**Robot arm flight simulator: product brief**

**Who and why**
- Flying schools and motion-training centres want to train two pilots together, with sustained tilts and full rolls.
- Product: a two-seat cockpit carried and moved by a six-axis robot arm.

**Volume and price**
- 5 a year.
- Selling price up to €900,000, without the control cabinet.

**Motion**
- 500 kg at the arm's flange: cockpit, equipment and two pilots of 100 kg, side by side.
- Wrist centre reaches at least 2.5 m from the base's upright axis.
- Every axis reaches at least 60°/s.
- Base turns at least ±160°; cockpit rolls at least ±300°.
- Flights of up to an hour, 8 hours a day; joints average about 3 rpm.

**Boarding and safety**
- With the cockpit level for boarding, its lowest point is at least 1.2 m above the floor, for work from below.
- The canopy opens at least 55° and stays where it is let go.
- No motion with the canopy open. A stop within reach of both pilots, in two channels.
- If power fails, every axis holds its load.

**Site**
- Dry, heated hall with a reinforced concrete floor.
- Footprint on the floor within a 2.5 m circle; at most 4.6 t without pilots.

**Must fit**
- Cockpit mounting: ISO 9409-1, 200 mm circle, 125 mm pilot.
- The buyer's cabinet: six 400 V servo channels (50 A continuous, 150 A peak each), 24 V supply and brake outputs, a digital position bus, 230 V, Ethernet and a two-channel stop loop. Its cables must unplug at the base.

**Maker**
- A machine builder with machining, sheet-metal, welding, painting, printing and assembly shops. Regular suppliers cover casting, forging, extrusion, moulding, heat treatment, composites, electronics and drives.

The designer's answer:

## What 500 kg asks of each joint

I take the loaded cockpit's centre of mass 0.73 m in front of the flange, to be confirmed by weighing. Without pilots it may weigh 500 − 2 × 100 = 300 kg; its parts are still to be added up. With the flange 0.29 m beyond the bend axis A5:

- A5, cockpit level: 500 × 9.81 × 1.02 = 5.0 kN m.
- A3, forearm level: 500 × 9.81 × 2.045 = 10.0 kN m. With the arm's own parts, I estimate 10.8.
- A2, all stretched level: 500 × 9.81 × 3.35 = 16.4 kN m. With the arm, I estimate 26.

For the base I take 35 kN m of tilt at rest, and double it for acceleration.

## Five choices that shape the arm

| Question | Chosen | Alternative, and why it loses |
|---|---|---|
| Holding up the shoulder | Gas-charged hydraulic balancer | Motor alone: 26,000 / (390 × 0.85) = 78 N m. A 48 N m motor draws 42 A, so this needs 69 A; the cabinet gives 50. Steel spring: 75 kN × 0.31 m = 23 kJ, over 100 kg at 200 J/kg |
| Raising the arm | Hollow steel pedestal, 1.3 m | None: in the same boarding pose the cockpit's lowest point would be 0.12 m up. Solid concrete of that size: 3.2 t, which breaks the mass limit |
| Upper arm | One hollow link on the right | Links on both sides: a second large casting to carry, and the forearm's left is no longer free for its motor |
| Wrist motors | Behind the elbow | At the wrist: 3 × 20.6 kg × 9.81 × 1.48 m = 0.9 kN m more on A3, most of the 1.2 that it has to spare |
| Cockpit skin | Formed ABS on an aluminium framework | Hand-laid composite is stronger, but its labour works against the price |

The one-sided link is twisted by the forearm and load, about 0.4 m beside it, and by 5.0 kN m more with the cockpit swung out to the left. Its closed middle takes this easily: 10 kN m / (2 × 0.085 m² × 17 mm) = 3.5 MPa, where even untreated A356 yields at about 80. Both ends are cut open for bolts and conduit, and need strain gauging.

## Six drives from two motor sizes

Three 48 N m motors drive A1 to A3, and three of 28 N m drive the wrist. Each has a resolver and a holding brake. The reducers are bought cycloidal units with their main bearings inside.

| Axis | Worst holding load, kN m | Reducer rating | Motor at the joint | Brake at the joint |
|---|---|---|---|---|
| A1 | none, upright axis | 12 | 9.7 | 21 |
| A2 | 14.4 after the balancer (estimate) | 15 | 48 × 390 × 0.85 = 15.9 | 90 × 390 = 35 |
| A3 | 10.8 | 12 | 15.9 | 35 |
| A4 | 5.0 | 3.5 | 28 × 240 × 0.8 = 5.4 | 12 |
| A5 | 5.0 | 5.5 | 28 × 350 × 0.8 = 7.8 | 17.5 |
| A6 | depends on balance | 1.6 | 3.4 | 7.5 |

The A6 rating allows a centre of mass 1,600 / (500 × 9.81) = 0.33 m off the roll axis.

The fastest motor turns at 69 / 6 × 390 = 4,485 rpm, just under its 4,500. The cockpit also tilts the A4 output by 500 × 9.81 × 1.45 = 7.1 kN m at rest, so that unit has tapered rollers; A6 has crossed rollers. Their makers must still confirm the tilt that they bear.

Three shafts run through the forearm one inside another. Belts drive the outer two from motors above and below the centre line. Bevel gears in the fork, and belts under the wrist covers, carry A5 and A6 onward, and an eccentric roller tensions each wrist belt.

## The balancer

A 75 mm piston on a 40 mm rod has 3,161 mm² on its rod side. At 205 to 270 bar it pulls 65 to 85 kN. With the link level the lever is 226 mm, which relieves A2 by about 18 kN m. The 90 mm barrel sees 27 × (90² + 75²) / (90² − 75²) = 150 MPa, under half of S355's yield. A 5 litre accumulator keeps the pressure within that range in slow moves. Fast ones heat the gas: their peak is to be worked out, and a relief valve must be added.

## Processes for five a year

Wooden patterns suit this number; permanent moulds do not. Castings get draft, and machining stock at their seats.

| Pieces | Material | Process |
|---|---|---|
| Foot, drum, column | Ductile iron | Sand cast, milled, drilled |
| Link, forearm, wrist castings | Aluminium A356 | Sand cast, milled |
| Counterweight | Cast iron | Sand cast |
| Pedestal, cockpit frame | S235 | Cut plate and sawn tube, welded |
| Balancer body, eyes | S355 | Sawn, turned or milled |
| Balancer pins | 42CrMo4 | Turned |
| Roll bar, sills, canopy rail | 6063-T6 | Bent, welded |
| Shells, canopy frame | ABS | Formed over a plug, trimmed |
| Canopy glass | Acrylic | Formed, trimmed |
| Conduit clamps | PA12 | Powder printed |

Iron in the link would weigh over twice as much and load A2 further, so the castings beyond the column are aluminium, but for the counterweight. The pedestal is an octagon of two folded 12 mm walls, with access holes.

## A cockpit that hangs from one flange

A welded steel frame carries floor, seats and equipment cage from an adapter plate with the ISO pattern. The shells are only skins, bonded to the roll bar, sills, bulkhead rim and nose strap. The canopy has its own tube rail on two steel arms hinged at the nose; a friction gas strut is to hold it at any angle. The guard lock and the stop button between the sticks are in series in both stop channels.

## Cables through moving joints

Three sockets at the base's rear take the cabinet's cables. A converter board beside them reads the six resolvers and feeds the position bus. The harnesses hang in a loop in the pedestal, then rise through a 60 mm bore in the A1 axis. A 55 mm conduit lies in a wave inside the link; I estimate 3.28 m of it for the 3.21 m needed, a thin margin to be tested at the ends of travel. A retractile coil beside the forearm pays out the cockpit lead as the wrist turns.

## Assembly and service

The pedestal is anchored first. Base, column, link, balancer and forearm follow; the wrist is built on a bench. The finished cockpit bolts on last. A1 and A2 run in oil with fill and drain plugs; the other reducers are sealed and greased. The wrist belts are reached by taking off the side covers.

## Verdicts and weak spots

| Target | Verdict |
|---|---|
| 500 kg | To be tested in poses near A4 rolled a quarter turn with A5 bent square: A4 holds up to 5.0 kN m, over its reducer's 3.5. That rating is for 15 rpm; at the joints' mean 3 rpm the reducer bears 3.5 × (15 / 3)^0.3 = 5.7 for the same life. The motor gives only 5.4, so long holds there must wait until the cockpit is weighed. Elsewhere the drives' ratings cover it at rest, if the centre of mass is as taken; A2, at 96%, A5, at 91%, and A3, at 90%, are estimates, to be worked out again from weighed parts and then tested |
| Reach 2.5 m | Met: 2.83 m |
| 60°/s | To be tested with the load: the gearing gives 69°/s on the slowest axes, but close to the motors' top speed. At 60°/s A2 can need 14,400 / (390 × 0.85) = 43 N m at 3,900 rpm, where 7.9 kW gives 19 for good: the motor's short-time curve must cover it first |
| Base ±160°, roll ±300° | Met by the joints: ±185°, of which A1's hard stops must leave ±160°, and ±350°. Clear space with the cockpit on is to be tested |
| Duty | Not shown: reducer life and motor heat at 3 rpm, 8 hours a day, need a sum, then a test |
| 1.2 m clearance | Met: 1.42 m |
| Canopy 55°, stays put | Met: 62°; holding to be tested |
| Interlock, two-channel stop | Provided; to be tested |
| Holding without power | Met: A2's brake holds 35 kN m against 26 with no balancer, and the others over twice their load. But a snapped belt frees A4, A5 or A6: brakes beyond the belts aren't in the model yet |
| 2.5 m circle, 4.6 t | Met: 2.2 m; 4.05 t by estimate |
| Dry hall | Met; the open-frame electronics depend on it |
| ISO 9409-1 flange | Met |
| Cabinet | Met: 42 A, 135 A peak; plugs at the base |
| Price | Not costed; to be summed against €900,000 before release. ABS skins, shared motors and the folded pedestal serve it |

- The balancer has no lever with the link about 83° above level, so A2 works at up to 96% of its reducer's rating near and beyond there.
- The six axes have no working end stops; the forearm's buffer and stop bolt meet nothing. Controller and brakes must keep the cockpit off arm and floor. With pilots aboard that is too little: before release A1, A2 and A3 need buffered hard stops that leave A1 its ±160°, and all six joint angles a safety-rated monitor that opens both stop channels early enough for the brakes to stop the cockpit short of arm and floor. The model has neither these stops nor the monitor yet.
- The conduit clamps have 0.2 mm of play, so they guide the conduit but do not grip it lengthwise; their bore must be made small enough to pinch it.
- The foot, drum and wrist covers have places that may shrink as they freeze; the first castings need inspection.

design.py (build123d, millimetres) builds the pieces and their assembly, and ends with product, the parts list, where each made piece names the folder of its shop programs. Part 1 of 7:

FILE: design.py
"""Flight simulator: a two-seat cockpit on a six-axis 500 kg arm, on a pedestal."""
import functools
import math
from bisect import bisect
from collections import namedtuple
from itertools import accumulate

from build123d import *


X, Y, Z = Vector(1, 0, 0), Vector(0, 1, 0), Vector(0, 0, 1)
CUT, KEEP = Mode.SUBTRACT, Mode.INTERSECT
PITCH = {3: 0.5, 4: 0.7, 5: 0.8, 6: 1, 8: 1.25, 10: 1.5, 12: 1.75, 16: 2, 20: 2.5, 24: 3}
CLEAR = {3: 3.4, 4: 4.5, 5: 5.5, 6: 6.6, 8: 9, 10: 11, 12: 13.5, 16: 17.5, 20: 22, 24: 25}
CAP_HEAD = {3: (5.5, 2.5), 4: (7, 3), 5: (8.5, 4), 6: (10, 5), 8: (13, 6), 10: (16, 8), 12: (18, 10), 16: (24, 14), 20: (30, 17)}  # ISO 4762: head, key
HEXAGON = {6: (10, 5.2), 10: (16, 8.4), 20: (30, 12.5), 24: (36, 15)}  # ISO 4032 nuts and ISO 4017 heads: across flats, height
RIVET_NUT = {4: (6, 8), 6: (9, 11)}  # hole, and length when set
SET_SCREW = (6, 6)  # ISO 4026: d, length
STOCK = 4  # left on castings where they are machined
PLAY = 0.1  # on the diameter of a pilot
SLIP = 0.03  # on the diameter of a keyed hub
GRIP, LIGHT_GRIP = 0.03, 0.01  # by which a large bearing's outer ring is tight, and a small bearing's
PRESS = 0.08  # by which a pin or tube is tight in a casting
SQUEEZE = 0.15  # of a seal's section, by which it is drawn into the face that it wipes
LEAD = 1  # lead-in chamfer
CENTRE_DEPTH = 3  # of a 60 degree centre hole
FIXTURE_D = 9  # holes by which a casting is screwed to the machine's plate

# ---------------------------------------------------------------- axes and pose
PEDESTAL_H = 1300
SHOULDER_X, SHOULDER_Z = 500, 1045
LINK_L, FOREARM_L, FOREARM_Z, FLANGE_X = 1300, 1025, -55, 290
A1, A2, A3 = 15, 42, 76  # base to the left, link above level, forearm down from the link
A5 = A3 - A2  # keeps the cockpit level
CANOPY_OPEN = 62

BASE = Pos(0, 0, PEDESTAL_H)
COLUMN = BASE * Rot(0, 0, A1)
LINK = COLUMN * Pos(SHOULDER_X, 0, SHOULDER_Z) * Rot(0, -A2, 0)
ARM = LINK * Pos(LINK_L, 0, 0) * Rot(0, A3, 0)
FORK = ARM * Pos(FOREARM_L, 0, FOREARM_Z)
SWING = FORK * Rot(0, -A5, 0)
CABIN = SWING * Pos(FLANGE_X, 0, 0)


# ---------------------------------------------------------------- features
def face(origin, normal):
    """The plane of a face that looks along normal."""
    return Plane(origin, x_dir=Y if abs(normal.X) > 0.9 else (X - normal * normal.X).normalized(), z_dir=normal)


def polar(r, angle):
    return (r * math.cos(math.radians(angle)), r * math.sin(math.radians(angle)))


def circle_of(d, count, start=0):
    return [polar(d / 2, start + 360 * k / count) for k in range(count)]


def corners(a, b, x=0, y=0):
    return [(x + i * a / 2, y + j * b / 2) for i in (-1, 1) for j in (-1, 1)]


def revolved(points, plane=Plane.XY):
    """A closed profile of (radius, height), turned about the plane's normal."""
    with BuildPart(mode=Mode.PRIVATE) as piece:
        with BuildSketch(Plane.XZ):
            with BuildLine():
                Polyline(*points, close=True)
            make_face()
        revolve(axis=Axis.Z)
    return piece.part.moved(plane.location)


def rod(plane, d, z0, z1):
    return Solid.make_cylinder(d / 2, z1 - z0, plane.offset(z0))


def block(x0, x1, y0, y1, z0, z1):
    return Solid.make_box(x1 - x0, y1 - y0, z1 - z0, Plane((x0, y0, z0)))


def outline(points):
    """A polygon of (x, y) or (x, y, corner radius)."""
    with BuildSketch(mode=Mode.PRIVATE) as sketch:
        with BuildLine():
            Polyline(*[p[:2] for p in points], close=True)
        make_face()
        for x, y, r in (p for p in points if len(p) > 2):
            fillet(sketch.vertices().sort_by_distance((x, y, 0))[0], r)
    shape = sketch.sketch.face()
    return shape if shape.normal_at().Z > 0 else -shape


def stadium(x0, r0, x1, r1):
    """Two circles on the x axis and their tangents."""
    lean = math.degrees(math.acos((r0 - r1) / (x1 - x0)))
    a, b, c, d = (Vector(x, 0) + Vector(polar(r, way * lean)) for x, r, way in ((x0, r0, 1), (x0, r0, -1), (x1, r1, -1), (x1, r1, 1)))
    return Face(Wire([Edge.make_three_point_arc(a, (x0 - r0, 0), b), Edge.make_line(b, c), Edge.make_three_point_arc(c, (x1 + r1, 0), d), Edge.make_line(d, a)]))


def wrapped(*wheels):
    """The outline round circles of (x, y, r), taken anticlockwise; one with a negative r presses it in."""
    spans = []
    for (*a, r0), (*b, r1) in zip(wheels, wheels[1:] + wheels[:1]):
        run = Vector(b) - Vector(a)
        out = run.normalized().rotate(Axis.Z, -math.degrees(math.acos((r0 - r1) / run.length)))
        spans.append((Vector(a) + out * r0, Vector(b) + out * r1))
    return Face(Wire([edge for (a, b), (c, _) in zip(spans, spans[1:] + spans[:1]) for edge in (Edge.make_line(a, b), Edge.make_tangent_arc(b, b - a, c))]))


def prism(shape, plane, z0, z1):
    return Solid.extrude(shape.moved(plane.offset(z0).location), plane.z_dir * (z1 - z0))


def lofted(plane, *levels):
    """A solid through (height, outline) pairs, straight between them."""
    return Solid.make_loft([shape.outer_wire().moved(plane.offset(z).location) for z, shape in levels], ruled=True)


def stepped(steps, way=1, lead=0.5):
    """(radius, height) along a shaft (way 1) or a bore (way -1) of (diameter, from, to) steps, with a chamfer on each outer corner."""
    points = []
    for k, (d, z0, z1) in enumerate(steps):
        r = d / 2
        free = [j < 0 or j == len(steps) or way * (d - steps[j][0]) > 2 * lead for j in (k - 1, k + 1)]
        points += [(r - way * lead, z0), (r, z0 + lead)] if free[0] else [(r, z0)]
        points += [(r, z1 - lead), (r - way * lead, z1)] if free[1] else [(r, z1)]
    return points


class Turned(namedtuple("Turned", "outside inside centre", defaults=[(), 0])):
    """A round piece along z: the steps of its outside and of its bore, and the end (1 or -1) that keeps a centre hole."""

    def solid(self):
        end = lambda z, way: [(CENTRE_DEPTH / math.sqrt(3), z), (0, z - way * CENTRE_DEPTH)][::-way] if way == self.centre else [(0, z)]
        bore = stepped(self.inside, -1) if self.inside else end(self.outside[0][1], -1) + end(self.outside[-1][2], 1)
        return revolved(stepped(self.outside) + bore[::-1])


class Seat(namedtuple("Seat", "name plane d height open_d lead spots", defaults=[0, 0, ((0, 0),)])):
    """A machined round face on plane, with its wall up to height. open_d is free already; lead chamfers the mouth of a fit."""

    def solids(self):
        r, h = self.d / 2, self.height
        mouth = [(r, h - self.lead), (r + self.lead, h)] if self.lead else [(r, h)]
        tool = revolved([(0, 0), (r, 0), *mouth, (0, h)])
        return [tool.moved(self.plane.location * Pos(spot)) for spot in self.spots]


class Land(namedtuple("Land", "name plane x0 x1 width")):
    """A flat machined right across a casting."""

    def solids(self):
        return [block(self.x0, self.x1, -self.width / 2, self.width / 2, 0, STOCK + 1).moved(self.plane.location)]


class Holes(namedtuple("Holes", "name plane spots d depth kind fine", defaults=["drill", 0])):
    """Holes from plane into the metal: "drill", "ream", "tap" (depth of thread, and its pitch if fine) or "sink" (flat floor)."""

    def pitch(self):
        return self.fine or PITCH[self.d]

    def drill(self):
        """Diameter and depth of the drill."""
        if self.kind == "tap":
            return round(self.d - self.pitch() + 0.01, 1), self.depth + 3 * self.pitch()
        return (round(self.d - 0.2, 1) if self.d < 13 else self.d - 0.5, self.depth) if self.kind == "ream" else (self.d, self.depth)

    def solids(self):
        d, deep = self.drill()
        point = 0 if self.kind == "sink" else d / 2 / math.tan(math.radians(59))
        pilot = [(d / 2, z) for z in sorted({-self.depth, -deep}, reverse=True)] if d < self.d else []
        tool = revolved([(0, 0), (self.d / 2, 0), (self.d / 2, -self.depth), *pilot, (0, -deep - point)])
        return [tool.moved(place) for place in self.places()]

    def places(self, lift=0):
        return [self.plane.location * Pos(*spot, lift) for spot in self.spots]

    def tapped(self, d, grip, depth):
        """The threads under these clearance holes, in the piece that lies grip further in."""
        return Holes(self.name, self.plane.offset(-grip), self.spots, d, depth, "tap")

    def for_nuts(self, d, grip, wall):
        """The holes for rivet nuts under these clearance holes, in the thin wall that lies grip further in."""
        return Holes(self.name, self.plane.offset(-grip), self.spots, RIVET_NUT[d][0], wall + 1)

    def seen_from(self, place):
        """The same holes in the coordinates of a piece that holds this one at place."""
        return self._replace(plane=Plane(place * self.plane.location))


class Keyway(namedtuple("Keyway", "z d width length depth")):
    """A DIN 6885 keyway on the +x side of a shaft along z."""

    def solids(self):
        ends = (self.length - self.width) / 2
        return [prism(stadium(-ends, self.width / 2, ends, self.width / 2), Plane((self.d / 2, 0, self.z), x_dir=Z, z_dir=X), -self.depth, 1)]

    def place(self):
        return Plane((self.d / 2 - self.depth, 0, self.z), x_dir=Z, z_dir=X).location


class SetScrew(namedtuple("SetScrew", "z shaft_d hub_d")):
    """A set screw in a hub along z, a quarter turn from the key."""

    def thread(self):
        return Holes("set screw", face((0, self.hub_d / 2, self.z), Y), [(0, 0)], SET_SCREW[0], (self.hub_d - self.shaft_d) / 2 + 3, "tap")

    def solids(self):
        return self.thread().solids()

    def place(self):
        return face((0, self.shaft_d / 2 + SET_SCREW[1], self.z), Y).location


def cuts(features):
    return [solid for feature in features for solid in feature.solids()]


def machined(blank, features):
    """The blank less its seats, holes and keyways."""
    with BuildPart(mode=Mode.PRIVATE) as piece:
        add(blank)
        for feature in features:
            add(feature.solids(), mode=CUT)
    return piece.part


class Sheet(namedtuple("Sheet", "shape t holes bends", defaults=[(), ()])):
    """Sheet metal in the flat: outline, thickness, cut-outs ((x, y, d) or outlines), and bends (from, to, angle, radius), the outermost first, each with its flange on the left."""

    def flat(self):
        with BuildSketch(mode=Mode.PRIVATE) as sketch:
            add(self.shape)
            for hole in self.holes:
                add(hole if isinstance(hole, Face) else Face(Wire.make_circle(hole[2] / 2, Plane((*hole[:2], 0)))), mode=CUT)
        return sketch.sketch.face()

    def solid(self):
        rest, folded, far = self.flat(), [], 5000
        for start, end, angle, radius in self.bends:
            start, along = Vector(start), (Vector(end) - Vector(start)).normalized()
            across, half = Z.cross(along), bend_allowance(angle, radius, self.t) / 2
            line = Plane(start, x_dir=along, z_dir=Z).location
            zone, flange, rest = (rest & outline([(-far, a), (far, a), (far, b), (-far, b)]).moved(line) for a, b in ((-half, half), (half, far), (-far, -half)))
            axis = Axis(start - across * half + Z * (self.t + radius if angle > 0 else -radius), along if angle > 0 else -along)
            fold = lambda solid: solid.translate(across * (-2 * half)).rotate(axis, abs(angle))
            folded = [(at, fold(solid) if (at - start).dot(across) > half and abs(way.dot(along)) > 0.9 else solid, way) for at, solid, way in folded]
            folded += [(start, fold(Solid.extrude(f, Z * self.t)), along) for f in flange.faces()]
            for f in zone.faces():
                span = [(Vector(v) - start).dot(along) for v in f.vertices()]
                a, b = (start - across * half + along * s for s in (min(span), max(span)))
                folded.append((start, Solid.revolve(Face(Wire.make_polygon([a, b, b + Z * self.t, a + Z * self.t])), abs(angle), axis), along))
            rest = rest.faces()[0]
        with BuildPart(mode=Mode.PRIVATE) as piece:
            extrude(rest, self.t, dir=Z)
            if folded:
                add([solid for _, solid, _ in folded])
        return piece.part


def k_factor(radius, t):
    return 0.38 if radius <= t else 0.43 if radius <= 3 * t else 0.5


def bend_allowance(angle, radius, t):
    return math.radians(abs(angle)) * (radius + k_factor(radius, t) * t)


def strip(t, width, radius, legs, angles, base=0):
    """A strip folded across: legs are measured on its underside from corner to corner, and leg number base lies flat from x = 0. Gives the sheet and where each leg's first corner falls in the flat."""
    back = [(radius + t * (a > 0)) * math.tan(math.radians(abs(a)) / 2) for a in angles]
    starts = [0, *accumulate(leg - 2 * b + bend_allowance(a, radius, t) for leg, a, b in zip(legs, angles, back))]
    starts = [s - starts[base] for s in starts]
    lines = [s + leg - b + bend_allowance(a, radius, t) / 2 for s, leg, a, b in zip(starts, legs, angles, back)]
    bends = [((x, -width / 2), (x, width / 2), a, radius) for x, a in zip(lines[:base], angles)] + [((x, width / 2), (x, -width / 2), a, radius) for x, a in list(zip(lines, angles))[base:][::-1]]
    ends = (starts[0], starts[-1] + legs[-1])
    return Sheet(outline([(ends[0], -width / 2), (ends[1], -width / 2), (ends[1], width / 2), (ends[0], width / 2)]), t, (), bends), starts


def tray(a, b, depth, t, holes=(), wall_holes=()):
    """A tray of a by b outside, on z = 0, with open corners. wall_holes: (wall's outward x, y, place along it, height, d)."""
    bend = bend_allowance(90, t, t)
    u, v, leg = a / 2 - 2 * t, b / 2 - 2 * t, bend + depth - 2 * t
    quarter = [(u + leg, v), (u, v), (u, v + leg)]
    points = [(i * x, j * y) for i, j in ((1, 1), (-1, 1), (-1, -1), (1, -1)) for x, y in quarter[::i * j]]
    p, q = u + bend / 2, v + bend / 2
    bends = [((p, v), (p, -v), 90, t), ((-p, -v), (-p, v), 90, t), ((-u, q), (u, q), 90, t), ((u, -q), (-u, -q), 90, t)]
    walls = [(i * (u + bend + h - 2 * t), s, d) if i else (s, j * (v + bend + h - 2 * t), d) for i, j, s, h, d in wall_holes]
    return Sheet(outline(points), t, [*holes, *walls], bends)


def slab(a, b, x=0, y=0, r=3):
    return outline([(x - a / 2, y - b / 2, r), (x + a / 2, y - b / 2, r), (x + a / 2, y + b / 2, r), (x - a / 2, y + b / 2, r)])


class Tube(namedtuple("Tube", "w h wall length start end", defaults=[0, 0])):
    """Rectangular tube along z from 0, its ends mitred about y."""

    def solid(self):
        rise = [self.w * math.tan(math.radians(m)) for m in (self.start, self.end)]
        with BuildPart(mode=Mode.PRIVATE) as piece:
            with BuildSketch(Plane.XY.offset(-self.w)):
                RectangleRounded(self.w, self.h, 1.5 * self.wall)
                RectangleRounded(self.w - 2 * self.wall, self.h - 2 * self.wall, self.wall / 2, mode=CUT)
            extrude(amount=self.length + 2 * self.w)
            add(prism(outline([(-self.w, -rise[0]), (self.w, rise[0]), (self.w, self.length + rise[1]), (-self.w, self.length - rise[1])]), Plane.XZ, -self.h, self.h), mode=KEEP)
        return piece.part


class Angle(namedtuple("Angle", "leg wall length")):
    """Equal angle along z from 0, its corner on the axis."""

    def solid(self):
        with BuildPart(mode=Mode.PRIVATE) as piece:
            extrude(outline([(0, 0), (self.leg, 0), (self.leg, self.wall), (self.wall, self.wall), (self.wall, self.leg), (0, self.leg)]), self.length, dir=Z)
        return piece.part


class Bent(namedtuple("Bent", "section points")):
    """Tube or bar of (depth, width, wall), round if it has no width, bent through corners of (x, y, z, radius)."""

    @property
    def path(self):
        return [Vector(p[:3]) for p in self.points]

    def edges(self):
        path, edges, start = self.path, [], self.path[0]
        for a, b, c, (*_, r) in zip(path, path[1:], path[2:], self.points[1:]):
            into, out = (b - a).normalized(), (c - b).normalized()
            back = r * math.tan(math.radians(into.get_angle(out)) / 2)
            edges += [Edge.make_line(start, b - into * back), Edge.make_tangent_arc(b - into * back, into, start := b + out * back)]
        return [*edges, Edge.make_line(start, path[-1])]

    def toward(self):
        bend = self.edges()[1]
        return (bend.arc_center - bend @ 0).normalized()

    def solid(self):
        (w, h, wall), edges = self.section, self.edges()
        with BuildPart(mode=Mode.PRIVATE) as piece:
            with BuildSketch(Plane(self.path[0], x_dir=self.toward(), z_dir=edges[0] % 0)):
                if not h:
                    Circle(w / 2)
                    Circle(w / 2 - wall, mode=CUT)
                elif wall:
                    RectangleRounded(w, h, 2 * wall)
                    RectangleRounded(w - 2 * wall, h - 2 * wall, wall, mode=CUT)
                else:
                    Rectangle(w, h)
            sweep(path=Wire(edges))
        return piece.part


def bent_flat(section, points):
    """Bent in one plane, through corners of (x, y, radius)."""
    return Bent(section, [(x, y, 0, *radius) for x, y, *radius in points])


# ---------------------------------------------------------------- flowing bodies
def blend(rows, x):
    """The row at x, on curves that pass through the given rows and never overshoot them."""
    rates = [[(v - u) / (b[0] - a[0]) for u, v in zip(a, b)] for a, b in zip(rows, rows[1:])]
    slopes = [rates[0], *([2 * p * q / (p + q) if p * q > 0 else 0 for p, q in zip(a, b)] for a, b in zip(rates, rates[1:])), rates[-1]]
    k = min(max(bisect([row[0] for row in rows], x) - 1, 0), len(rows) - 2)
    h = rows[k + 1][0] - rows[k][0]
    t = (x - rows[k][0]) / h
    return [(1 + 2 * t) * (1 - t) ** 2 * a + t * (1 - t) ** 2 * h * p + t * t * (3 - 2 * t) * b + t * t * (t - 1) * h * q for a, b, p, q in zip(rows[k], rows[k + 1], slopes[k], slopes[k + 1])]


def squircle(angle, power):
    """A point of the unit superellipse: power 2 is a circle, 6 nearly a square."""
    c, s = math.cos(angle), math.sin(angle)
    r = (abs(c) ** power + abs(s) ** power) ** (-1 / power)
    return c * r, s * r


def flowing(rows, parting, wall=0, draft=2, count=14):
    """A cast body along x through rows (x, y0, y1, z0, z1, fullness toward y0, toward y1), widest at y = parting, from where it leans in by the draft. With wall: the room inside."""
    wires = []
    for k in range(count):
        x, y0, y1, z0, z1, *powers = blend(rows, rows[0][0] + (rows[-1][0] - rows[0][0]) * k / (count - 1))
        halves = []
        for deep, power in zip((y0 + wall - parting, y1 - wall - parting), powers):
            half, lean = (z1 - z0) / 2 - wall, abs(deep) * math.tan(math.radians(draft))
            points = [Vector(x, parting + deep * s, (z0 + z1) / 2 + (half - lean * s) * c) for c, s in (squircle(math.pi * j / 16, power) for j in range(17))]
            ways = [Vector(0, way * deep, -lean).normalized() * (points[1] - points[0]).length for way in (1, -1)]
            halves.append(Edge.make_spline(points, ways, parameters=list(range(17)), scale=False))
        wires.append(Wire(halves))
    return Solid.make_loft(wires)


Casting = namedtuple("Casting", "body void")  # the pattern's shape, and what the cores leave free in it


def cast(casting, features):
    with BuildPart(mode=Mode.PRIVATE) as piece:
        add(casting.body)
        for void in casting.void:
            add(void, mode=CUT)
    return machined(piece.part, features)


# ---------------------------------------------------------------- bought drives
# A reducer's z runs from its mounting face to its output face
# A1 and A2 are open at the back and run in the column's oil; the others are sealed at both ends and filled with grease
Reducer = namedtuple("Reducer", "case output_d face section bore pilot case_holes output_holes discs lobes sealed bearing_w", defaults=[2, 39, True, 0])
PILOT_H, LIP_SEAL_W = 8, 7
HUB_GROUPS = (10, 155, 298)  # the three screw groups of the large output flange
HUB_SPOTS = [polar(r, group + a) for group in HUB_GROUPS for r, angles in ((210, (-16.5, -5.5, 5.5, 16.5)), (177, (-12, 0, 12))) for a in angles]
MAIN = Reducer([(560 - PLAY, -25, 0), (640, 0, 60), (570, 60, 145)], 480, 162, 22, 100, 300,
               Holes("case screws", Plane.XY.offset(43), circle_of(604, 20, 9), CLEAR[16], 44), Holes("output screws", Plane.XY.offset(162), HUB_SPOTS, 20, 38, "tap"), sealed=False)
SHOULDER = MAIN._replace(case=[(546, -46, -25), *MAIN.case], discs=3, lobes=57)
ELBOW = Reducer([(346, -105, -15), (350 - PLAY, -15, 0), (440, 0, 30), (346, 30, 120)], 306, 135, 12, 58, 200,
                Holes("case screws", Plane.XY.offset(30), circle_of(400, 24, 7.5), CLEAR[16], 31), Holes("output screws", Plane.XY.offset(135), circle_of(276, 24, 7.5), 16, 30, "tap"), 3, 57)
ROLL = Reducer([(222 - PLAY, -12, 0), (280, 0, 92)], 178, 110, 19, 70, 80,  # its main bearings are tapered rollers of 178 x 216, back to back
               Holes("case screws", Plane.XY.offset(79), [polar(125, side + 12 * k) for side in (90, 270) for k in range(-2, 3)], CLEAR[12], 80), Holes("output screws", face((0, 0, -12), -Z), circle_of(154, 20, 9), CLEAR[12], 123), bearing_w=21)
BEND = Reducer([(248, -39, -8), (278, -8, 0), (248 - PLAY, 0, 85)], 208, 93, 10, 30, 80,  # its screws are of class 10.9, and none stands over the A6 shaft's way
               Holes("case screws", face((0, 0, -8), -Z), circle_of(265, 36, 5), CLEAR[8], 9), Holes("output screws", face((0, 0, -21), -Z), circle_of(150, 16, 11.25)[1:-1], CLEAR[16], 115))
TWIST = Reducer([(170 - PLAY, -8, 0), (220, 0, 98)], 130, 112, 15, 30, 70,  # its main bearings are crossed rollers of 130 x 160
                Holes("case screws", Plane.XY.offset(85), circle_of(196, 20, 9), CLEAR[8], 86), Holes("output screws", Plane.XY.offset(112), circle_of(100, 10, 18), 12, 24, "tap"))
CRANKS, ECCENTRIC = 3, 2

# Servomotors with IEC flanges; z = 0 is the flange's face and the shaft points to +z
Motor = namedtuple("Motor", "square corner_d length pilot circle screw flange shaft_d shaft_l")
BIG = Motor(192, 250, 450, 180, 215, 12, 14, 38, 80)
SMALL = Motor(155, 196, 320, 130, 165, 10, 12, 32, 58)
END_CAP, PLUG_L, ROTOR_SHARE = 40, 52, 0.66  # the resolver's square cap, a wrist motor's plugs, and the rotor's share of the stator's diameter
KEYS = {20: (6, 3.5), 32: (10, 3), 35: (10, 3), 38: (10, 3), 50: (10, 3)}  # DIN 6885 keys 6 high: shaft, (width, depth in the shaft); the 50 tube takes a size less, for its thin wall
KEY_H, KEY_L = 6, {6: 18, 10: 22}


def motor_holes(motor):
    return Holes("motor screws", face((0, 0, -motor.flange), -Z), circle_of(motor.circle, 4, 45), CLEAR[motor.screw], motor.flange + 1)


def motor_seats(motor, place, wall, slack=0):
    """Face, pilot bore and threads for a motor at place, in a wall of that thickness. With slack, the motor shifts to tension its belt."""
    holes = motor_holes(motor).seen_from(place).tapped(motor.screw, motor.flange, 2 * motor.screw + 1)
    return [Seat("motor face", holes.plane, motor.corner_d + 2, STOCK + 1, motor.pilot - 2 * STOCK), Seat("motor pilot", holes.plane.offset(-wall - 1), motor.pilot + slack, wall + 1, motor.pilot - 2 * STOCK, LEAD), holes]


def case_threads(reducer, place, d, depth):
    return reducer.case_holes.seen_from(place).tapped(d, reducer.case_holes.depth - 1, depth)


def key_on(d, z):
    width, depth = KEYS[d]
    return Keyway(z, d, width, KEY_L[width], depth)


def pulley_d(teeth):
    return teeth * BELT_PITCH / math.pi - 1.37


# ---------------------------------------------------------------- pedestal
PLATE_T, TOP_T, WALL_T = 25, 40, 12
FLOOR_RING_D, PEDESTAL_FLANGE_D = (2200, 1400), (1700, 900)
OCTAGON, TOP_OCTAGON, TOP_HOLE_D = 1110, 1140, 700  # across flats
WALL_H = PEDESTAL_H - 2 * PLATE_T - TOP_T
ACCESS_D, ACCESS_Z = 200, (400, 1010)
FLANGE_BOLTS = Holes("flange bolts", Plane.XY.offset(PLATE_T), circle_of(1560, 16, 11.25), CLEAR[20], PLATE_T + 1)
ANCHORS = Holes("anchor holes", Plane.XY.offset(PLATE_T), circle_of(2060, 16, 11.25), CLEAR[24], PLATE_T + 1)
DUCT, DUCT_ARM, DUCT_Z, DUCT_ARM_Z = Tube(80, 100, 3, 1150), Tube(40, 40, 3, 110), 250, (650, 1200)

# ---------------------------------------------------------------- base
FOOT_H, FOOT_R, FOOT_TOP_R, FOOT_BORE_D, FOOT_LIP = 115, 535, 468, 770, 30
LUG_R, LUG_H, LUG_STEP, LUG_ANGLES, BOLT_R, BOLT_ANGLE = 556, 66, 42, (6.5, 17.5), 522, 12
FOOT_SPOTS = [polar(BOLT_R, 90 * k + way * BOLT_ANGLE) for k in range(4) for way in (-1, 1)]
FOOT_BOLTS = Holes("foot bolts", Plane.XY.offset(LUG_H), FOOT_SPOTS, CLEAR[24], LUG_H + 1)
FOOT_PINS = Holes("locating pins", Plane.XY.offset(LUG_STEP + 12), [polar(BOLT_R, a) for a in (90, 270)], 20, LUG_STEP + 13, "ream")
FOOT_WINDOWS, FOOT_POCKETS, FOOT_POCKET = (135, 225), (45, 315), (454, 190, 48)  # angles; a pocket's back wall, width and floor
DRUM_R, DRUM_TOP_R, DRUM_TOP, DRUM_WALL = 458, 442, 550, 16
DRUM_SCREWS = Holes("drum screws", face((0, 0, FOOT_H - FOOT_LIP), -Z), circle_of(820, 12, 15), CLEAR[20], FOOT_LIP + 1)
A1_FACE = 572
A1_AT = face((0, 0, A1_FACE), -Z).location
DECK_Z, DECK_T = A1_FACE - MAIN.face, 36
DECK_SCREWS = Holes("output screws", face((0, 0, DECK_Z - DECK_T), -Z), HUB_SPOTS, CLEAR[20], DECK_T + 1)
GUARD_RING_D = (940, 790)
GUARD_SCREWS = Holes("guard ring screws", Plane.XY.offset(DRUM_TOP + PLATE_T - 9), circle_of(840, 8, 22.5), CLEAR[8], PLATE_T - 8)
PAD_X, PAD_W, PAD_TOP, PAD_DRAFT, CABLE_PORT_D, BOX_Z = 470, 280, 490, 1.5, 110, 300
BOX_AT = Pos(-PAD_X, 0, FOOT_H) * Rot(0, PAD_DRAFT, 0) * face((0, 0, BOX_Z - FOOT_H), -X).location  # x across, y down, z rearward
SHEET_T = 2
CONNECTOR_BOX, BOARD_BOX, LID_LIP, LID_GAP = (460, 320, 170), (150, 330, 95), 24, 0.3
BOX_SCREWS = Holes("box screws", Plane.XY.offset(SHEET_T), corners(230, 240), CLEAR[8], SHEET_T + 1)
BOARD_BOX_Z = 12
BOARD_BOX_AT = BOX_AT * Plane((-CONNECTOR_BOX[0] / 2, 0, BOARD_BOX_Z), x_dir=Z, z_dir=-X).location
BOARD_BOX_SCREWS = Holes("board box screws", Plane.XY.offset(SHEET_T), corners(36, 270, 30), CLEAR[4], SHEET_T + 1)
BOARD, BOARD_T, BOARD_Y, STANDOFF_H = (130, 210), 1.6, -40, 10
BOARD_SPOTS = [(i * (BOARD[0] / 2 - 6), j * (BOARD[1] / 2 - 6) / 3) for i in (-1, 1) for j in (-3, -1, 1, 3)]
RESOLVER_PLUGS, PLUG_ROW = [(x, y) for y in (22, -21, -64) for x in (-51, 51)], 12.5  # first pins, and the length of a row of six
GROMMET = (30, 95, 40)  # x, y, d in the board box's floor
RELEASE_BOX, MASTERING_BOX = (84, 334, 46, -35, 0), (66, 140, 30, 43, 88)  # on the board box's lid: width, height, depth, x, y
GLAND_D, GLAND_L, GLAND_YS = 16, 10, {RELEASE_BOX: 106, MASTERING_BOX: -30}
SOCKETS, SOCKET_HOLE, SOCKET_SCREWS = [(-130, 0), (0, 0), (130, 0)], (36, 112), corners(32, 130)  # data, motors, cockpit
EARTH_D, EARTH_L, LUG_T, LUG_L, EARTH_SPOT = 6, 16, 1, 20, (190, -100)  # earth studs and their ring lugs

# ---------------------------------------------------------------- column
DISC_R, DISC_Z, DISC_TOP = 490, 580, 602
GEAR_DECK = (662, 690)  # over the A1 spur stage
A1_MODULE, A1_TEETH, A1_GEAR_Z, BACKLASH = 4, (20, 70), (612, 654), 0.15
A1_PINION_Z = [GEAR_DECK[1] - z for z in A1_GEAR_Z[::-1]]
A1_MOTOR_X = -A1_MODULE * sum(A1_TEETH) / 2
A1_MOTOR_AT = face((A1_MOTOR_X, 0, GEAR_DECK[1]), -Z).location
HUB_D, HUB_Z = 60, 6  # of what sits on a motor's shaft, and where it begins
A1_PINION = Turned([(HUB_D, HUB_Z, A1_PINION_Z[0]), (A1_MODULE * (A1_TEETH[0] + 2), *A1_PINION_Z)], [(BIG.shaft_d + SLIP, HUB_Z, A1_PINION_Z[1])])
PINION_SET, MOTOR_PULLEY_SET = (SetScrew(20, motor.shaft_d, HUB_D) for motor in (BIG, SMALL))
A2_FACE, A2_MOTOR_Y, HOUSING_R, HOUSING_END, POCKET_R = -100, -20, 322, 230, 190
A2_AT = face((SHOULDER_X, A2_FACE, SHOULDER_Z), -Y).location
A2_MOTOR_AT = face((SHOULDER_X, A2_MOTOR_Y, SHOULDER_Z), -Y).location
COLUMN_WALL, COLUMN_PARTING = 18, -70
COLUMN_ROWS = [(-640, -150, 150, 330, 880, 5, 4), (-520, -180, 180, 280, 945, 5, 4), (-300, -185, 205, 220, 1000, 5, 3.5), (0, -175, 275, 180, 1090, 5, 3.5), (250, -150, 250, 220, 1200, 5, 4), (520, -110, 200, 420, 1290, 5, 4)]
TAIL_X, WELL = -540, (390, 280, -135, 10, 110)  # the well round the A1 motor: length, width, x, y, corner
CABLE_TUBE = Turned([(70, DECK_Z - DECK_T, GEAR_DECK[0]), (70 + PRESS, GEAR_DECK[0], GEAR_DECK[1] + STOCK), (80, GEAR_DECK[1] + STOCK, GEAR_DECK[1] + 10)], [(60, DECK_Z - DECK_T, GEAR_DECK[1] + 10)])
TUBE_SEAL, TUBE_LEAD = (CABLE_TUBE.outside[0][0], 90, 10), (6, 20)  # the DIN 3760 seal that shuts A1's oil room round the tube, and the length and angle of the tube's lead-in for it
A2_WALL = (6, 30)  # the two faces of the wall between the A2 motor and its reducer, from the motor's face
A1_FILL_SPOT, A1_DRAIN_R, A2_PORT_R = (-20, -90), 60, 170  # oil plugs: in the gear deck, under the A1 output, and over and under the A2 motor
BALANCER_Y, PIVOT = -390, (-445, 895)
BOSS_R, SLOT_W, PIN_D, PIN_ROOT_D, PIN_SEAT = 85, 110, 50, 60, 72
BOSS_Y = BALANCER_Y + SLOT_W / 2
EYE_BOLT_AT = face((-470, 0, 964), Z)
DOME, DOME_R = (-25, -150, 624), 145  # the swelling at the foot of the right flank
GAUGE_ANGLES, GAUGE_BLOCK, GAUGE_BLOCK_Y = (49, 22), (-30, 55, 30), (-128, 28)  # of the pad, and of the block's bevel; the block's rear, front and height
GAUGE_PAD = Plane(Pos(SHOULDER_X, -62, SHOULDER_Z) * Rot(0, -GAUGE_ANGLES[0], 0) * Pos(0, 0, HOUSING_R + 4))
GAUGE_STRIP, GAUGE_TAB, TAB_T = (225, 40, 5), 50, 4
STRIP_AT = Pos(0, GAUGE_BLOCK_Y[0] + GAUGE_STRIP[1] / 2, GAUGE_BLOCK[2]) * Rot(0, GAUGE_ANGLES[1], 0) * Pos(GAUGE_TAB / 2 + 3, 0, 0)
RING_COVER_D = (640, 572)
RING_COVER_SCREWS = Holes("cover screws", Plane.XY.offset(SHOULDER.case[-2][2] + SHEET_T), circle_of(606, 4), 4.8, SHEET_T + 1)  # ISO 273 coarse
RING_COVER_THREADS = RING_COVER_SCREWS.tapped(4, SHEET_T, 10)
COVER_W, COVER_X, COVER_Z, COVER_SLOPE, COVER_TOP = 440, -600, (618, 780), 20, 150
COVER_SIDE = [(-410, 618), (-335, 680), (-450, 770), (-530, 815), (-558, 885)]
COVER_SPOTS, CONDUIT_PORT = [(-460, 750), (-385, 700), (-520, 640)], (-440, 672)
CONDUIT_D, CONDUIT_H, CLAMP_H, CLAMP_AT = 55, 55, 96, face((60, -400, DISC_TOP + 15), Z)
CLAMP_SCREWS = Holes("clamp screws", Plane.XY.offset(CLAMP_H), [(0, -40), (0, 40)], CLEAR[8], CLAMP_H + 1)

# ---------------------------------------------------------------- link arm
HUB_Y = A2_FACE - SHOULDER.face
HUB_R, HUB_T, HEAD_R, HEAD_Y, LINK_WALL, LINK_PARTING = 268, 40, 196, -220, 17, -330
A3_FACE = -165
HEAD_DECK_Y, HEAD_DECK_T = A3_FACE - ELBOW.face, 36
LINK_ROWS = [(0, -560, -266, -262, 262, 2.6, 5), (300, -555, -262, -240, 240, 2.5, 4.5), (650, -545, -235, -208, 208, 2.4, 4), (1000, -525, -224, -188, 188, 2.4, 4), (1300, -505, -224, -190, 190, 2.6, 5)]
HUB_WINDOW, HEAD_WINDOW = ((-280, -345), (400, -552)), ((1010, -528), (1500, -338))  # x, y of the slanted rims
WINDOW_OVALS = [(40, 330, 216), (1270, 216, 142)]  # blunt the rims' inner edges: x, half length, half width
CONDUIT_WAVE = [(330, -430, 25), (630, -340, -305), (770, -255, 120), (950, -430, 130)]  # corners of the slack that lies loose in the link, and that A2 and A3 draw out
EYE, EYE_R, CHEEK_T = (-62, 219), 72, 35
PYLON = [(-75, 120), (-185, -135, 18), (75, 45, 25), (70, 190), (-40, 200)]
HUB_SCREWS = Holes("output screws", face((0, HUB_Y - HUB_T, 0), -Y), HUB_SPOTS, CLEAR[20], HUB_T + 1)
HEAD_SCREWS = Holes("output screws", face((LINK_L, HEAD_DECK_Y - HEAD_DECK_T, 0), -Y), ELBOW.output_holes.spots, CLEAR[16], HEAD_DECK_T + 1)

# ---------------------------------------------------------------- balancer; x runs along it from the rear pivot
OIL_BAR = (205, 270)  # on the piston's rod side, at the shortest and at the longest
EYE_AT = Vector(SHOULDER_X, SHOULDER_Z) + Vector(EYE).rotate(Axis.Z, A2)
BALANCER_L = (EYE_AT - Vector(PIVOT)).length
BALANCER_ANGLE = math.degrees(math.atan2(EYE_AT.Y - PIVOT[1], EYE_AT.X - PIVOT[0]))
BALANCER = COLUMN * Pos(PIVOT[0], BALANCER_Y, PIVOT[1]) * Rot(0, -BALANCER_ANGLE, 0)
ROD_END = BALANCER * Pos(BALANCER_L, 0, 0)
BARREL_D, PISTON_D, ROD_D, BARREL_X, MANIFOLD_X, MANIFOLD_W, MANIFOLD_Z = 90, 75, 40, (125, 505), (490, 560), 104, (-56, 200)
REAR_EYE_R, REAR_EYE_W, ROD_EYE_R, ROD_EYE_W, ROD_NECK, ROD_L, PISTON_L = 74, 80, 58, 60, (150, 56), 390, 35
ROLLER = (PIN_D, 80, 40)  # sealed roller bearing NNF 5010
ACCUMULATOR_Z, ACCUMULATOR_D, ACCUMULATOR_X = 156, 156, (55, 445)
BARREL_FLANGE = Turned([(150, 0, 20)], [(BARREL_D + 0.3, 0, 20)])
BARREL_SCREWS = Holes("barrel screws", Plane.XY.offset(20), corners(44, 116), CLEAR[10], 21)  # these, the piston screw and the rod stud are of class 10.9
SLEEVE = (90, 3, 105)  # rod guard: d, wall, length
PISTON_WEB, O_RING_Z, O_RING_CORD = 25, 31, 3  # the rod sits in the piston behind an O-ring
ROD_LEAD = (3, 20)  # length and angle of the lead-in for the seals, at both ends of the rod
PISTON = Turned([(PISTON_D - 0.1, 0, 12), (PISTON_D - 9, 12, 20), (PISTON_D - 0.1, 20, PISTON_L)], [(CLEAR[20], 0, PISTON_WEB), (ROD_D + 0.05, PISTON_WEB, O_RING_Z), (ROD_D + 5, O_RING_Z, PISTON_L)])
BUSH_D, BUSH_L, BUSH_LIP, SEAL_L = 50, 27, 5, 8  # the oil presses seal and bush against the manifold's lip
BUSH_X = MANIFOLD_X[1] - BUSH_LIP - BUSH_L
ROD_BUSH = Turned([(BUSH_D + 0.04, 0, BUSH_L)], [(ROD_D + 0.08, 0, BUSH_L)])
PORT_PITCH, RING_T, PORT_L = 1.5, 1.5, {12: 12, 20: 14}  # oil ports after ISO 9974, on copper rings: length of each stud
SPACER_L = (SLOT_W - ROLLER[2]) / 2 - 0.2
SPACER = Turned([(62, 0, SPACER_L)], [(PIN_D + 0.2, 0, SPACER_L)])
PIVOT_PIN = Turned([(PIN_ROOT_D + PRESS, -PIN_SEAT, 0), (68, 0, 12), (59, 12, SPACER_L), (PIN_D, SPACER_L, SLOT_W)])  # its collar stops on the boss, and its shoulder locates the bearing
PIVOT_CAP = Turned([(136, 0, 6), (100, 6, 10)], [(CLEAR[12], 0, 10)])
EYE_PIN = Turned([(PIN_D, -SLOT_W - CHEEK_T - 40, -CHEEK_T), (PIN_D + PRESS, -CHEEK_T, 0), (60, 0, 6)], centre=-1)

# ---------------------------------------------------------------- forearm
ARM_WALL, REAR_X, REAR_WALL, SHROUD_X, NOSE_X, ARM_SIDE, ELBOW_R, ELBOW_WALL = 13, -290, 30, -365, 540, 160, 222, 42
ARM_ROWS = [(-420, -146, 146, -342, 230, 5, 5), (-290, -150, 150, -345, 235, 5, 5), (-130, -150, 150, -315, 215, 4.5, 4.5), (100, -150, 150, -262, 190, 3.5, 3.5), (300, -147, 147, -220, 130, 2.6, 2.6), (470, -142, 142, -198, 92, 2.1, 2.1), (600, -139, 139, -195, 85, 2, 2)]
MOTOR_PITCH, BULKHEAD_X = 172, (-124, -100)
BULKHEAD_Z = (-185, FOREARM_Z + 62)  # it runs on under the elbow reducer to the A3 ring, which feeds it as it freezes
A3_PILOT, A3_ROOM = (350, 18), (356, 109)  # d and depth of the elbow reducer's seat, and of the cored room behind it
A3_AT = face((0, A3_FACE, 0), -Y).location
A3_MOTOR_AT = face((0, ARM_SIDE, 0), -Y).location
A4_AT = face((NOSE_X, 0, FOREARM_Z), X).location
WRIST_MOTORS_AT = [face((REAR_X, 0, FOREARM_Z + k * MOTOR_PITCH), X).location for k in (1, -1, 0)]  # A4, A5, A6
LIFTING_SPOTS = [(-275, FOREARM_Z + way * 200) for way in (-1, 1)]
WEIGHT_T, WEIGHT_RIM, WEIGHT_X, WEIGHT_HALF = 52, 120, (-795, -675, -215), (312, 235)
WEIGHT_SCREWS = Holes("counterweight screws", face((0, ARM_SIDE + 44, 0), Y), [(x, z) for x in (-320, -255) for z in (-110, 170)], CLEAR[20], 45)
WEIGHT_PORT = (-425, 60, 64)  # x, z, d of the way for the wrist motors' leads
BUFFER_AT = Plane(Rot(0, -12, 0) * Pos(0, -105, ELBOW_R + 6) * Rot(2, 0, 0))  # its pad leans with the casting's draft
BUFFER_BLOCK, BUFFER_BLOCK_Y, BUFFER_Z, STOP_NUT_H = (100, 84, 24), (-52, 16), 52, 18  # length, height, bevel
ARM_CLAMP_AT = face((330, ARM_SIDE - 8, FOREARM_Z), Y).location * Rot(0, 0, 90)
NOSE_WALL, FEED_RIB_W, FEED_RIB_Y = 45, 44, (126, 109)  # the rib inside by which the nose flange feeds the clamp's pad as it freezes: its width, and its crest at pad and flange
COIL_AT, COIL_D, COIL_PITCH, COIL_TURNS = (450, 270, 110), 100, 20, 14  # the cockpit lead's retractile coil, on the forearm's left
A3_COUPLING_Z, A3_GEAR_Z = (42, 120), (-115, -60)  # from the motor's face, and from the reducer's
A3_SETS = [SetScrew(z, BIG.shaft_d, HUB_D) for z in (60, 100)]
A2_GEAR_SET, A3_GEAR_SET = (SetScrew(z, BIG.shaft_d, reducer.bore - 0.4) for z, reducer in ((-55, SHOULDER), (A3_GEAR_Z[0] + 13, ELBOW)))
A3_STEPS = [A3_FACE - ARM_SIDE + z for z in (BIG.shaft_l + 2, A3_COUPLING_Z[1])] + [A3_GEAR_Z[0], A3_GEAR_Z[1] - 2]
A3_SHAFT = Turned(list(zip((BIG.shaft_d, 44, BIG.shaft_d), A3_STEPS, A3_STEPS[1:])), centre=1)  # from the motor to the reducer's input, along the reducer's z
A3_KEYS = [key_on(BIG.shaft_d, z) for z in (A3_STEPS[0] + 20, A3_STEPS[3] - 20)]

# ---------------------------------------------------------------- wrist
ROOT_X, ROOT_D, NECK_X, CHEEK_Y, APEX_X = NOSE_X + ROLL.face - FOREARM_L, 222, -186, (122, 150), -264
# Fork and covers share one skin, which ends round about the A5 axis: x, half width, half height, fullness
WRIST_ROWS = [(-390, 108, 110, 2), (-368, 122, 110, 2.1), (-340, 180, 107, 2.5), (-312, 213, 105, 2.9), (-270, 221, 106, 3.2), (-170, 221, 129, 3.6), (-70, 221, 149, 4.4), (-20, 221, 153, 4.6), (0, 221, 153, 4.6)]
A5_CHEEK_Y, A5_FACE, A5_RECESS_D, A5_BORE_D = 114, 133, 280, 248  # the left cheek is the thicker, and the A5 reducer's flange lies sunk in it
A5_AT = face((0, A5_FACE, 0), -Y).location
SWING_Y, SWING_R, SWING_X = (-118, A5_FACE - BEND.face), 98, 150
SWING_DECK_T, SWING_CLEAR_D, SWING_NECK_WALL, A6_PILOT_H = 28, A5_BORE_D + 6, 12, 10  # under the A5 reducer's output, and round its case
A6_AT = face((SWING_X, 0, 0), X).location
CARTRIDGE_D, CARTRIDGE_Y, BELT_Y, BELT_W = 80, (64, 162), 178, 25
CARTRIDGES_AT = [face((APEX_X, 0, 0), Y).location, face((APEX_X, 0, 0), -Y).location, face((0, 0, 0), -Y).location]  # A5, A6, A6 on the bend axis
B6205, B6004, B6307, B6010, B61814, B6016, NEEDLES = (25, 52, 15), (20, 42, 12), (35, 80, 21), (50, 80, 16), (70, 90, 10), (80, 125, 22), (55, 63, 20)
JOURNALS, CROSS_SEAT_D = (CARTRIDGE_Y[0] + B6205[2], CARTRIDGE_Y[1] - B6205[2]), B6205[1] - LIGHT_GRIP
CARTRIDGE = Turned([(CARTRIDGE_D - 0.02, CARTRIDGE_Y[0], CHEEK_Y[1]), (116, CHEEK_Y[1], CARTRIDGE_Y[1])], [(CROSS_SEAT_D, CARTRIDGE_Y[0], JOURNALS[0]), (46, *JOURNALS), (CROSS_SEAT_D, JOURNALS[1], CARTRIDGE_Y[1])])
CARTRIDGE_SCREWS = Holes("cartridge screws", Plane.XY.offset(CARTRIDGE_Y[1]), circle_of(100, 4, 45), CLEAR[6], 13)
CROSS_SHAFT = Turned([(20, 17, CARTRIDGE_Y[0] + 0.5), (25, CARTRIDGE_Y[0] + 0.5, JOURNALS[0]), (31, *JOURNALS), (25, JOURNALS[1], BELT_Y - 2), (20, BELT_Y - 2, BELT_Y + BELT_W + 1)], centre=1)
CROSS_KEYS = [key_on(20, 50), key_on(20, BELT_Y + BELT_W / 2)]
BEVEL_MODULE, BEVEL_FACE, BEVEL_TEETH, SHORT_BACK = 2.5, 11, (20, 30), 37
BEVEL_COLLAR = (32, CARTRIDGE_Y[0] - 2, CARTRIDGE_Y[0])  # takes a cross bevel's thrust to the bearing's inner ring
BELT_PITCH, BELT_T, MOTOR_PULLEY_TEETH, WRIST_PULLEY_TEETH = 8, 3, 36, 30  # HTD 8M
WRIST_PULLEY_SET = SetScrew(CROSS_KEYS[1].z, 20, pulley_d(WRIST_PULLEY_TEETH))
IDLER_D, IDLER_THROW, IDLER_GRIP, IDLER_SPOT = 72, 4, 45, (-152, 32)  # its roller presses the belt's back in, and stands at the middle of its throw
IDLER_SCREW = Holes("idler screw", Plane.XY.offset(IDLER_GRIP), [IDLER_SPOT], CLEAR[8], IDLER_GRIP + 1)
COVER_WALL, FORK_THROAT_R = 6, 55
WRIST_COVER_SCREWS = Holes("cover screws", Plane.XY.offset(22), [(x, way * y) for x, y in ((-294, 63), (-165, 90)) for way in (-1, 1)], CLEAR[6], 23)
WRIST_COVERS_AT = [face((0, way * CHEEK_Y[1], 0), Y * way).location for way in (1, -1)]
# The three shafts in the forearm, one inside another: d, bore, from, to
APEX = FOREARM_L + APEX_X
A4_TUBE, A5_TUBE, A6_SHAFT = (50, 40, -157, NOSE_X + 50), (35, 25, -193, APEX - SHORT_BACK - 2), (20, 0, -229, FOREARM_L + NECK_X - 6)
A4_KEYS = [key_on(50, A4_TUBE[2] + 17), key_on(50, A4_TUBE[3] - 20)]
A5_KEYS = [key_on(35, A5_TUBE[2] + 17), key_on(35, A5_TUBE[3] - 13)]
A6_KEYS = [key_on(20, A6_SHAFT[2] + 16), key_on(20, APEX - SHORT_BACK + 10)]
SHAFTS_AT = face((0, 0, FOREARM_Z), X).location
A5_BELT_X, A4_BELT_X = -257, -225
A4_SET, A5_SET, A6_SET = SetScrew(A4_KEYS[0].z, A4_TUBE[0], 72), SetScrew(A5_KEYS[0].z, A5_TUBE[0], NEEDLES[0]), SetScrew(REAR_X + 20, SMALL.shaft_d, 46)
ACCESS_HOLES = [Holes("access to a set screw", face((screw.z, 0, round(blend(ARM_ROWS, screw.z)[4]) + 2), Z), [(0, 0)], 12, 22, "tap") for screw in (A4_SET, A5_SET)]
SHAFT_BUSH = (A5_TUBE[1] - 0.05, A6_SHAFT[0] + 0.05, A5_TUBE[3] - 20, A5_TUBE[3])  # steadies the A6 shaft behind its bevel
# Tool flange after ISO 9409-1-200: 125 H7 pilot, M16 and a 16 H7 pin on a circle of 200
TOOL_T, TOOL_PILOT, TOOL_PILOT_H = FLANGE_X - SWING_X - TWIST.face, 125, 8
TOOL_FLANGE = Turned([(250, -TOOL_T, 0)], [(TWIST.pilot, -TOOL_T, -TOOL_PILOT_H), (TOOL_PILOT, -TOOL_PILOT_H, 0)])
TOOL_SPOTS, TOOL_PIN = circle_of(200, 12, 270)[1:], [polar(100, 270)]
TOOL_SCREWS = Holes("output screws", Plane.XY.offset(9 - TOOL_T), TWIST.output_holes.spots, CLEAR[12], 10)
TOOL_AT = face((0, 0, 0), X).location

# ---------------------------------------------------------------- cockpit; x runs forward from the tool flange
ADAPTER, ADAPTER_T, ADAPTER_Z = (430, 400), 20, 20
CENTRING_RING = Turned([(TOOL_PILOT + 0.05, -TOOL_PILOT_H, 0), (TOOL_PILOT - 0.06, 0, ADAPTER_T - 4)], [(119, -TOOL_PILOT_H, ADAPTER_T - 4)])
UPRIGHT_Y, FRAME_Z, FLOOR_Z, BEAM, BEAM_X = 175, (-875, 235), -98, 60, (130, 860, 1760)
BEAM_Z = FLOOR_Z - BEAM / 2
UPRIGHT = Tube(80, 80, 4, FRAME_Z[1] - FRAME_Z[0])
TIE, TIE_Z = Tube(80, 80, 4, 2 * UPRIGHT_Y - UPRIGHT.h), 190
CROSS_BEAM, NOSE_BEAM = Tube(BEAM, BEAM, 3, 960), Tube(BEAM, BEAM, 2, 860)
REAR_RAIL, FRONT_RAIL = (Tube(BEAM, BEAM, wall, b - a - BEAM) for wall, a, b in zip((4, 2.5), BEAM_X, BEAM_X[1:]))
STAY_ANGLE, STAY_RUN = 45, 270
STAY = Tube(40, 40, 3, STAY_RUN / math.cos(math.radians(STAY_ANGLE)), 0, STAY_ANGLE)
BRACE_ANGLE, BRACE_Z, DROP_X = 28, -792, 1130
BRACE_RUN = DROP_X - BEAM / 2 - ADAPTER_T - UPRIGHT.w
BRACE = Tube(50, 50, 2, BRACE_RUN / math.cos(math.radians(BRACE_ANGLE)), BRACE_ANGLE, BRACE_ANGLE)
DROP = Tube(BEAM, BEAM, 4, 145)
CAGE, CAGE_Y, CAGE_Z, CAGE_MID_Z, CAGE_MID_X = 20, 465, -615, -300, 540
CAGE_POST = Tube(CAGE, CAGE, 2, FLOOR_Z - BEAM - CAGE_Z)
CAGE_RAIL = Tube(CAGE, CAGE, 2, BEAM_X[1] - BEAM_X[0] - CAGE)
CAGE_BAR = Tube(CAGE, CAGE, 2, 2 * CAGE_Y - CAGE)
CAGE_STUD = Tube(CAGE, CAGE, 2, CAGE_MID_Z - CAGE_Z - 1.5 * CAGE)
SHELF, SHELF_Y = (BEAM_X[1] - BEAM_X[0] + CAGE, 210), 340
CAGE_RAILS = [(way * CAGE_Y, z) for way in (-1, 1) for z in (CAGE_Z + CAGE / 2, CAGE_MID_Z)] + [(way * SHELF_Y, CAGE_Z + CAGE / 2) for way in (-1, 1)]  # y, z: two on each side, one under each shelf
# Equipment in the cage: length, width, height, x of its middle
COMPUTER, SUPPLY, LOADER = (300, 200, 380, 330), (120, 180, 330, 610), (140, 190, 380, 765)
TIERS = {COMPUTER: ((20, 250), (262, 370)), SUPPLY: ((20, 130), (140, 320)), LOADER: ((20, 150), (160, 370))}  # from and to of each unit's cards, and of its power stage
TERMINALS, RELAYS = (18, 14, 58), (6, 42, 78)  # on DIN rails along the cage's sides: count, pitch, height
DIN_RAIL, DIN_XS = (290, 35, 7.5), (330, 700)
DIN_RAILS = [(DIN_XS[0], -CAGE_Y), (DIN_XS[1], -CAGE_Y), (DIN_XS[1], CAGE_Y)]
DIN_SCREWS = Holes("rail screws", Plane.XY.offset(DIN_RAIL[2]), [(way * (DIN_RAIL[0] / 2 - 10), 0) for way in (-1, 1)], CLEAR[4], DIN_RAIL[2] + 1)
SOUND, SOUND_AT = (250, 262, 300), Pos(150, 0, -990) * Rot(0, -18, 0)
PANEL_T, FLOOR_T, FLOOR, FOOT_PLATE = 3, 5, (1090, 900, 715), (390, 280, 1585, 290)  # length, width, x and y of the middle
FLOOR_SCREWS = Holes("floor screws", Plane.XY.offset(FLOOR_T), [(x, y) for x in (-500, 100, 500) for y in (-UPRIGHT_Y, UPRIGHT_Y)], CLEAR[6], FLOOR_T + 1)
SEAT_X, SEAT_Y, SEAT_SPOTS, BACK_PIVOT, BACK_FOLD = 540, 245, corners(360, 300), (-235, 150), 100
OUTRIGGER, SEAT_TIE, GAUGE_LINE = Angle(40, 5, 215), Angle(40, 5, 2 * UPRIGHT_Y - BEAM), 22  # carry the seats and their harnesses to the rails
PEDAL_Y, PEDAL_PORT_X, FLOOR_PORT_X = 20, 1440, 1140
STICK_X, STICK_SPOTS, PEDAL_SPOTS, STOP_X, STOP_SPOTS = 1010, corners(90, 60), corners(120, 160, 0, PEDAL_Y), 960, [(-25, 0), (25, 0)]
# The hull: x, half width, belly, roof
HULL_ROWS = [(-200, 500, -360, 945), (200, 500, -360, 945), (600, 545, -360, 940), (950, 560, -360, 860), (1300, 552, -360, 710), (1600, 538, -360, 585), (2000, 512, -355, 480), (2700, 455, -340, 350)]
HULL_MID, HULL_FULL, NOSE_START, NOSE_L, NOSE_Z, NOSE_END = 90, (3.4, 2.7), 2140, 515, 30, 88
RIDGE = (5, 100)  # height and run of the low ridge along the seam, which gives the halves their draft
SKIN_T, FRAME_T, GLASS_T, BOND, SEAM, DOOR_GAP, GLASS_LAP = 6.5, 5.5, 5, 0.15, 0.18, 6, 25
# Trim lines on the hull's side: x, z, corner radius; None is the roof's or the belly's middle
CANOPY_LINE = [(320, None), (320, 930, 120), (178, 810, 220), (325, 280, 110), (1250, 195, 130), (1560, 560, 250), (1560, None)]
WINDOW_LINE = [(398, None), (398, 925, 120), (262, 800, 160), (394, 362, 50), (1222, 280, 80), (1455, 585, 180), (1455, None)]
BELLY_LINE = [(-60, -35), (440, -40, 900), (850, -175, 500), (1180, -335, 150), (1180, None)]
ARCH_LINE = [(-60, None), (-60, 300), (-10, 300), (55, 850, 400), (55, None)]
ARCH_X, BULKHEAD_AT_X, FORMER_T = BEAM_X[0] + BEAM / 2, BEAM_X[2] + BEAM / 2, 6
# The aluminium framework under the skins, which are bedded on it in polyurethane adhesive: sections, and corners with their radii
ARCH_HALF = [(461, -35), (449, 505, 780), (312, 822, 240), (92, 910, 240)]  # y, z
ROLL_BAR = bent_flat((60, 100, 3), ARCH_HALF + [(-y, *rest) for y, *rest in ARCH_HALF[::-1]])
SILL = bent_flat((30, 30, 2), [(160, 476), (264, 476, 530), (545, 520, 1620), (829, 536, 680), (1137, 536, 2310), (1709, 503, 940), (1790, 503)])  # x, y
BULKHEAD_RIM = bent_flat((3, 30, 0), [(25, 515), (97, 515, 250), (489, 438, 300), (516, 114, 100), (491, -288, 230), (149, -352, 980), (25, -352)])  # y, z
NOSE_STRAP = bent_flat((3, 50, 0), [(1580, 587), (1694, 545, 1430), (2258, 418, 2400), (2600, 306, 260), (2640, 113, 100), (2662, -267, 280), (2304, -344, 650), (1725, -356, 5270), (1190, -356)])  # laps both halves of the hull along their seam: x, z
RAIL_D, SILL_Z, LATCH_X = 40, 150, 920
RAIL_PATH = [(1503, 0, 593), (1503, 125, 593, 420), (1488, 362, 552, 290), (1337, 495, 386, 110), (1235, 527, 213, 110), (1093, 529, 238, 110), (849, 529, 274, 150), (333, 482, 306, 120), (294, 446, 552, 570), (212, 341, 798, 170), (328, 204, 892, 110), (346, 96, 918, 130), (346, 0, 918)]
RIGHT_RAIL, LEFT_RAIL = (Bent((RAIL_D, 0, 3), [(x, way * y, *rest) for x, y, *rest in RAIL_PATH]) for way in (-1, 1))  # the canopy's two halves
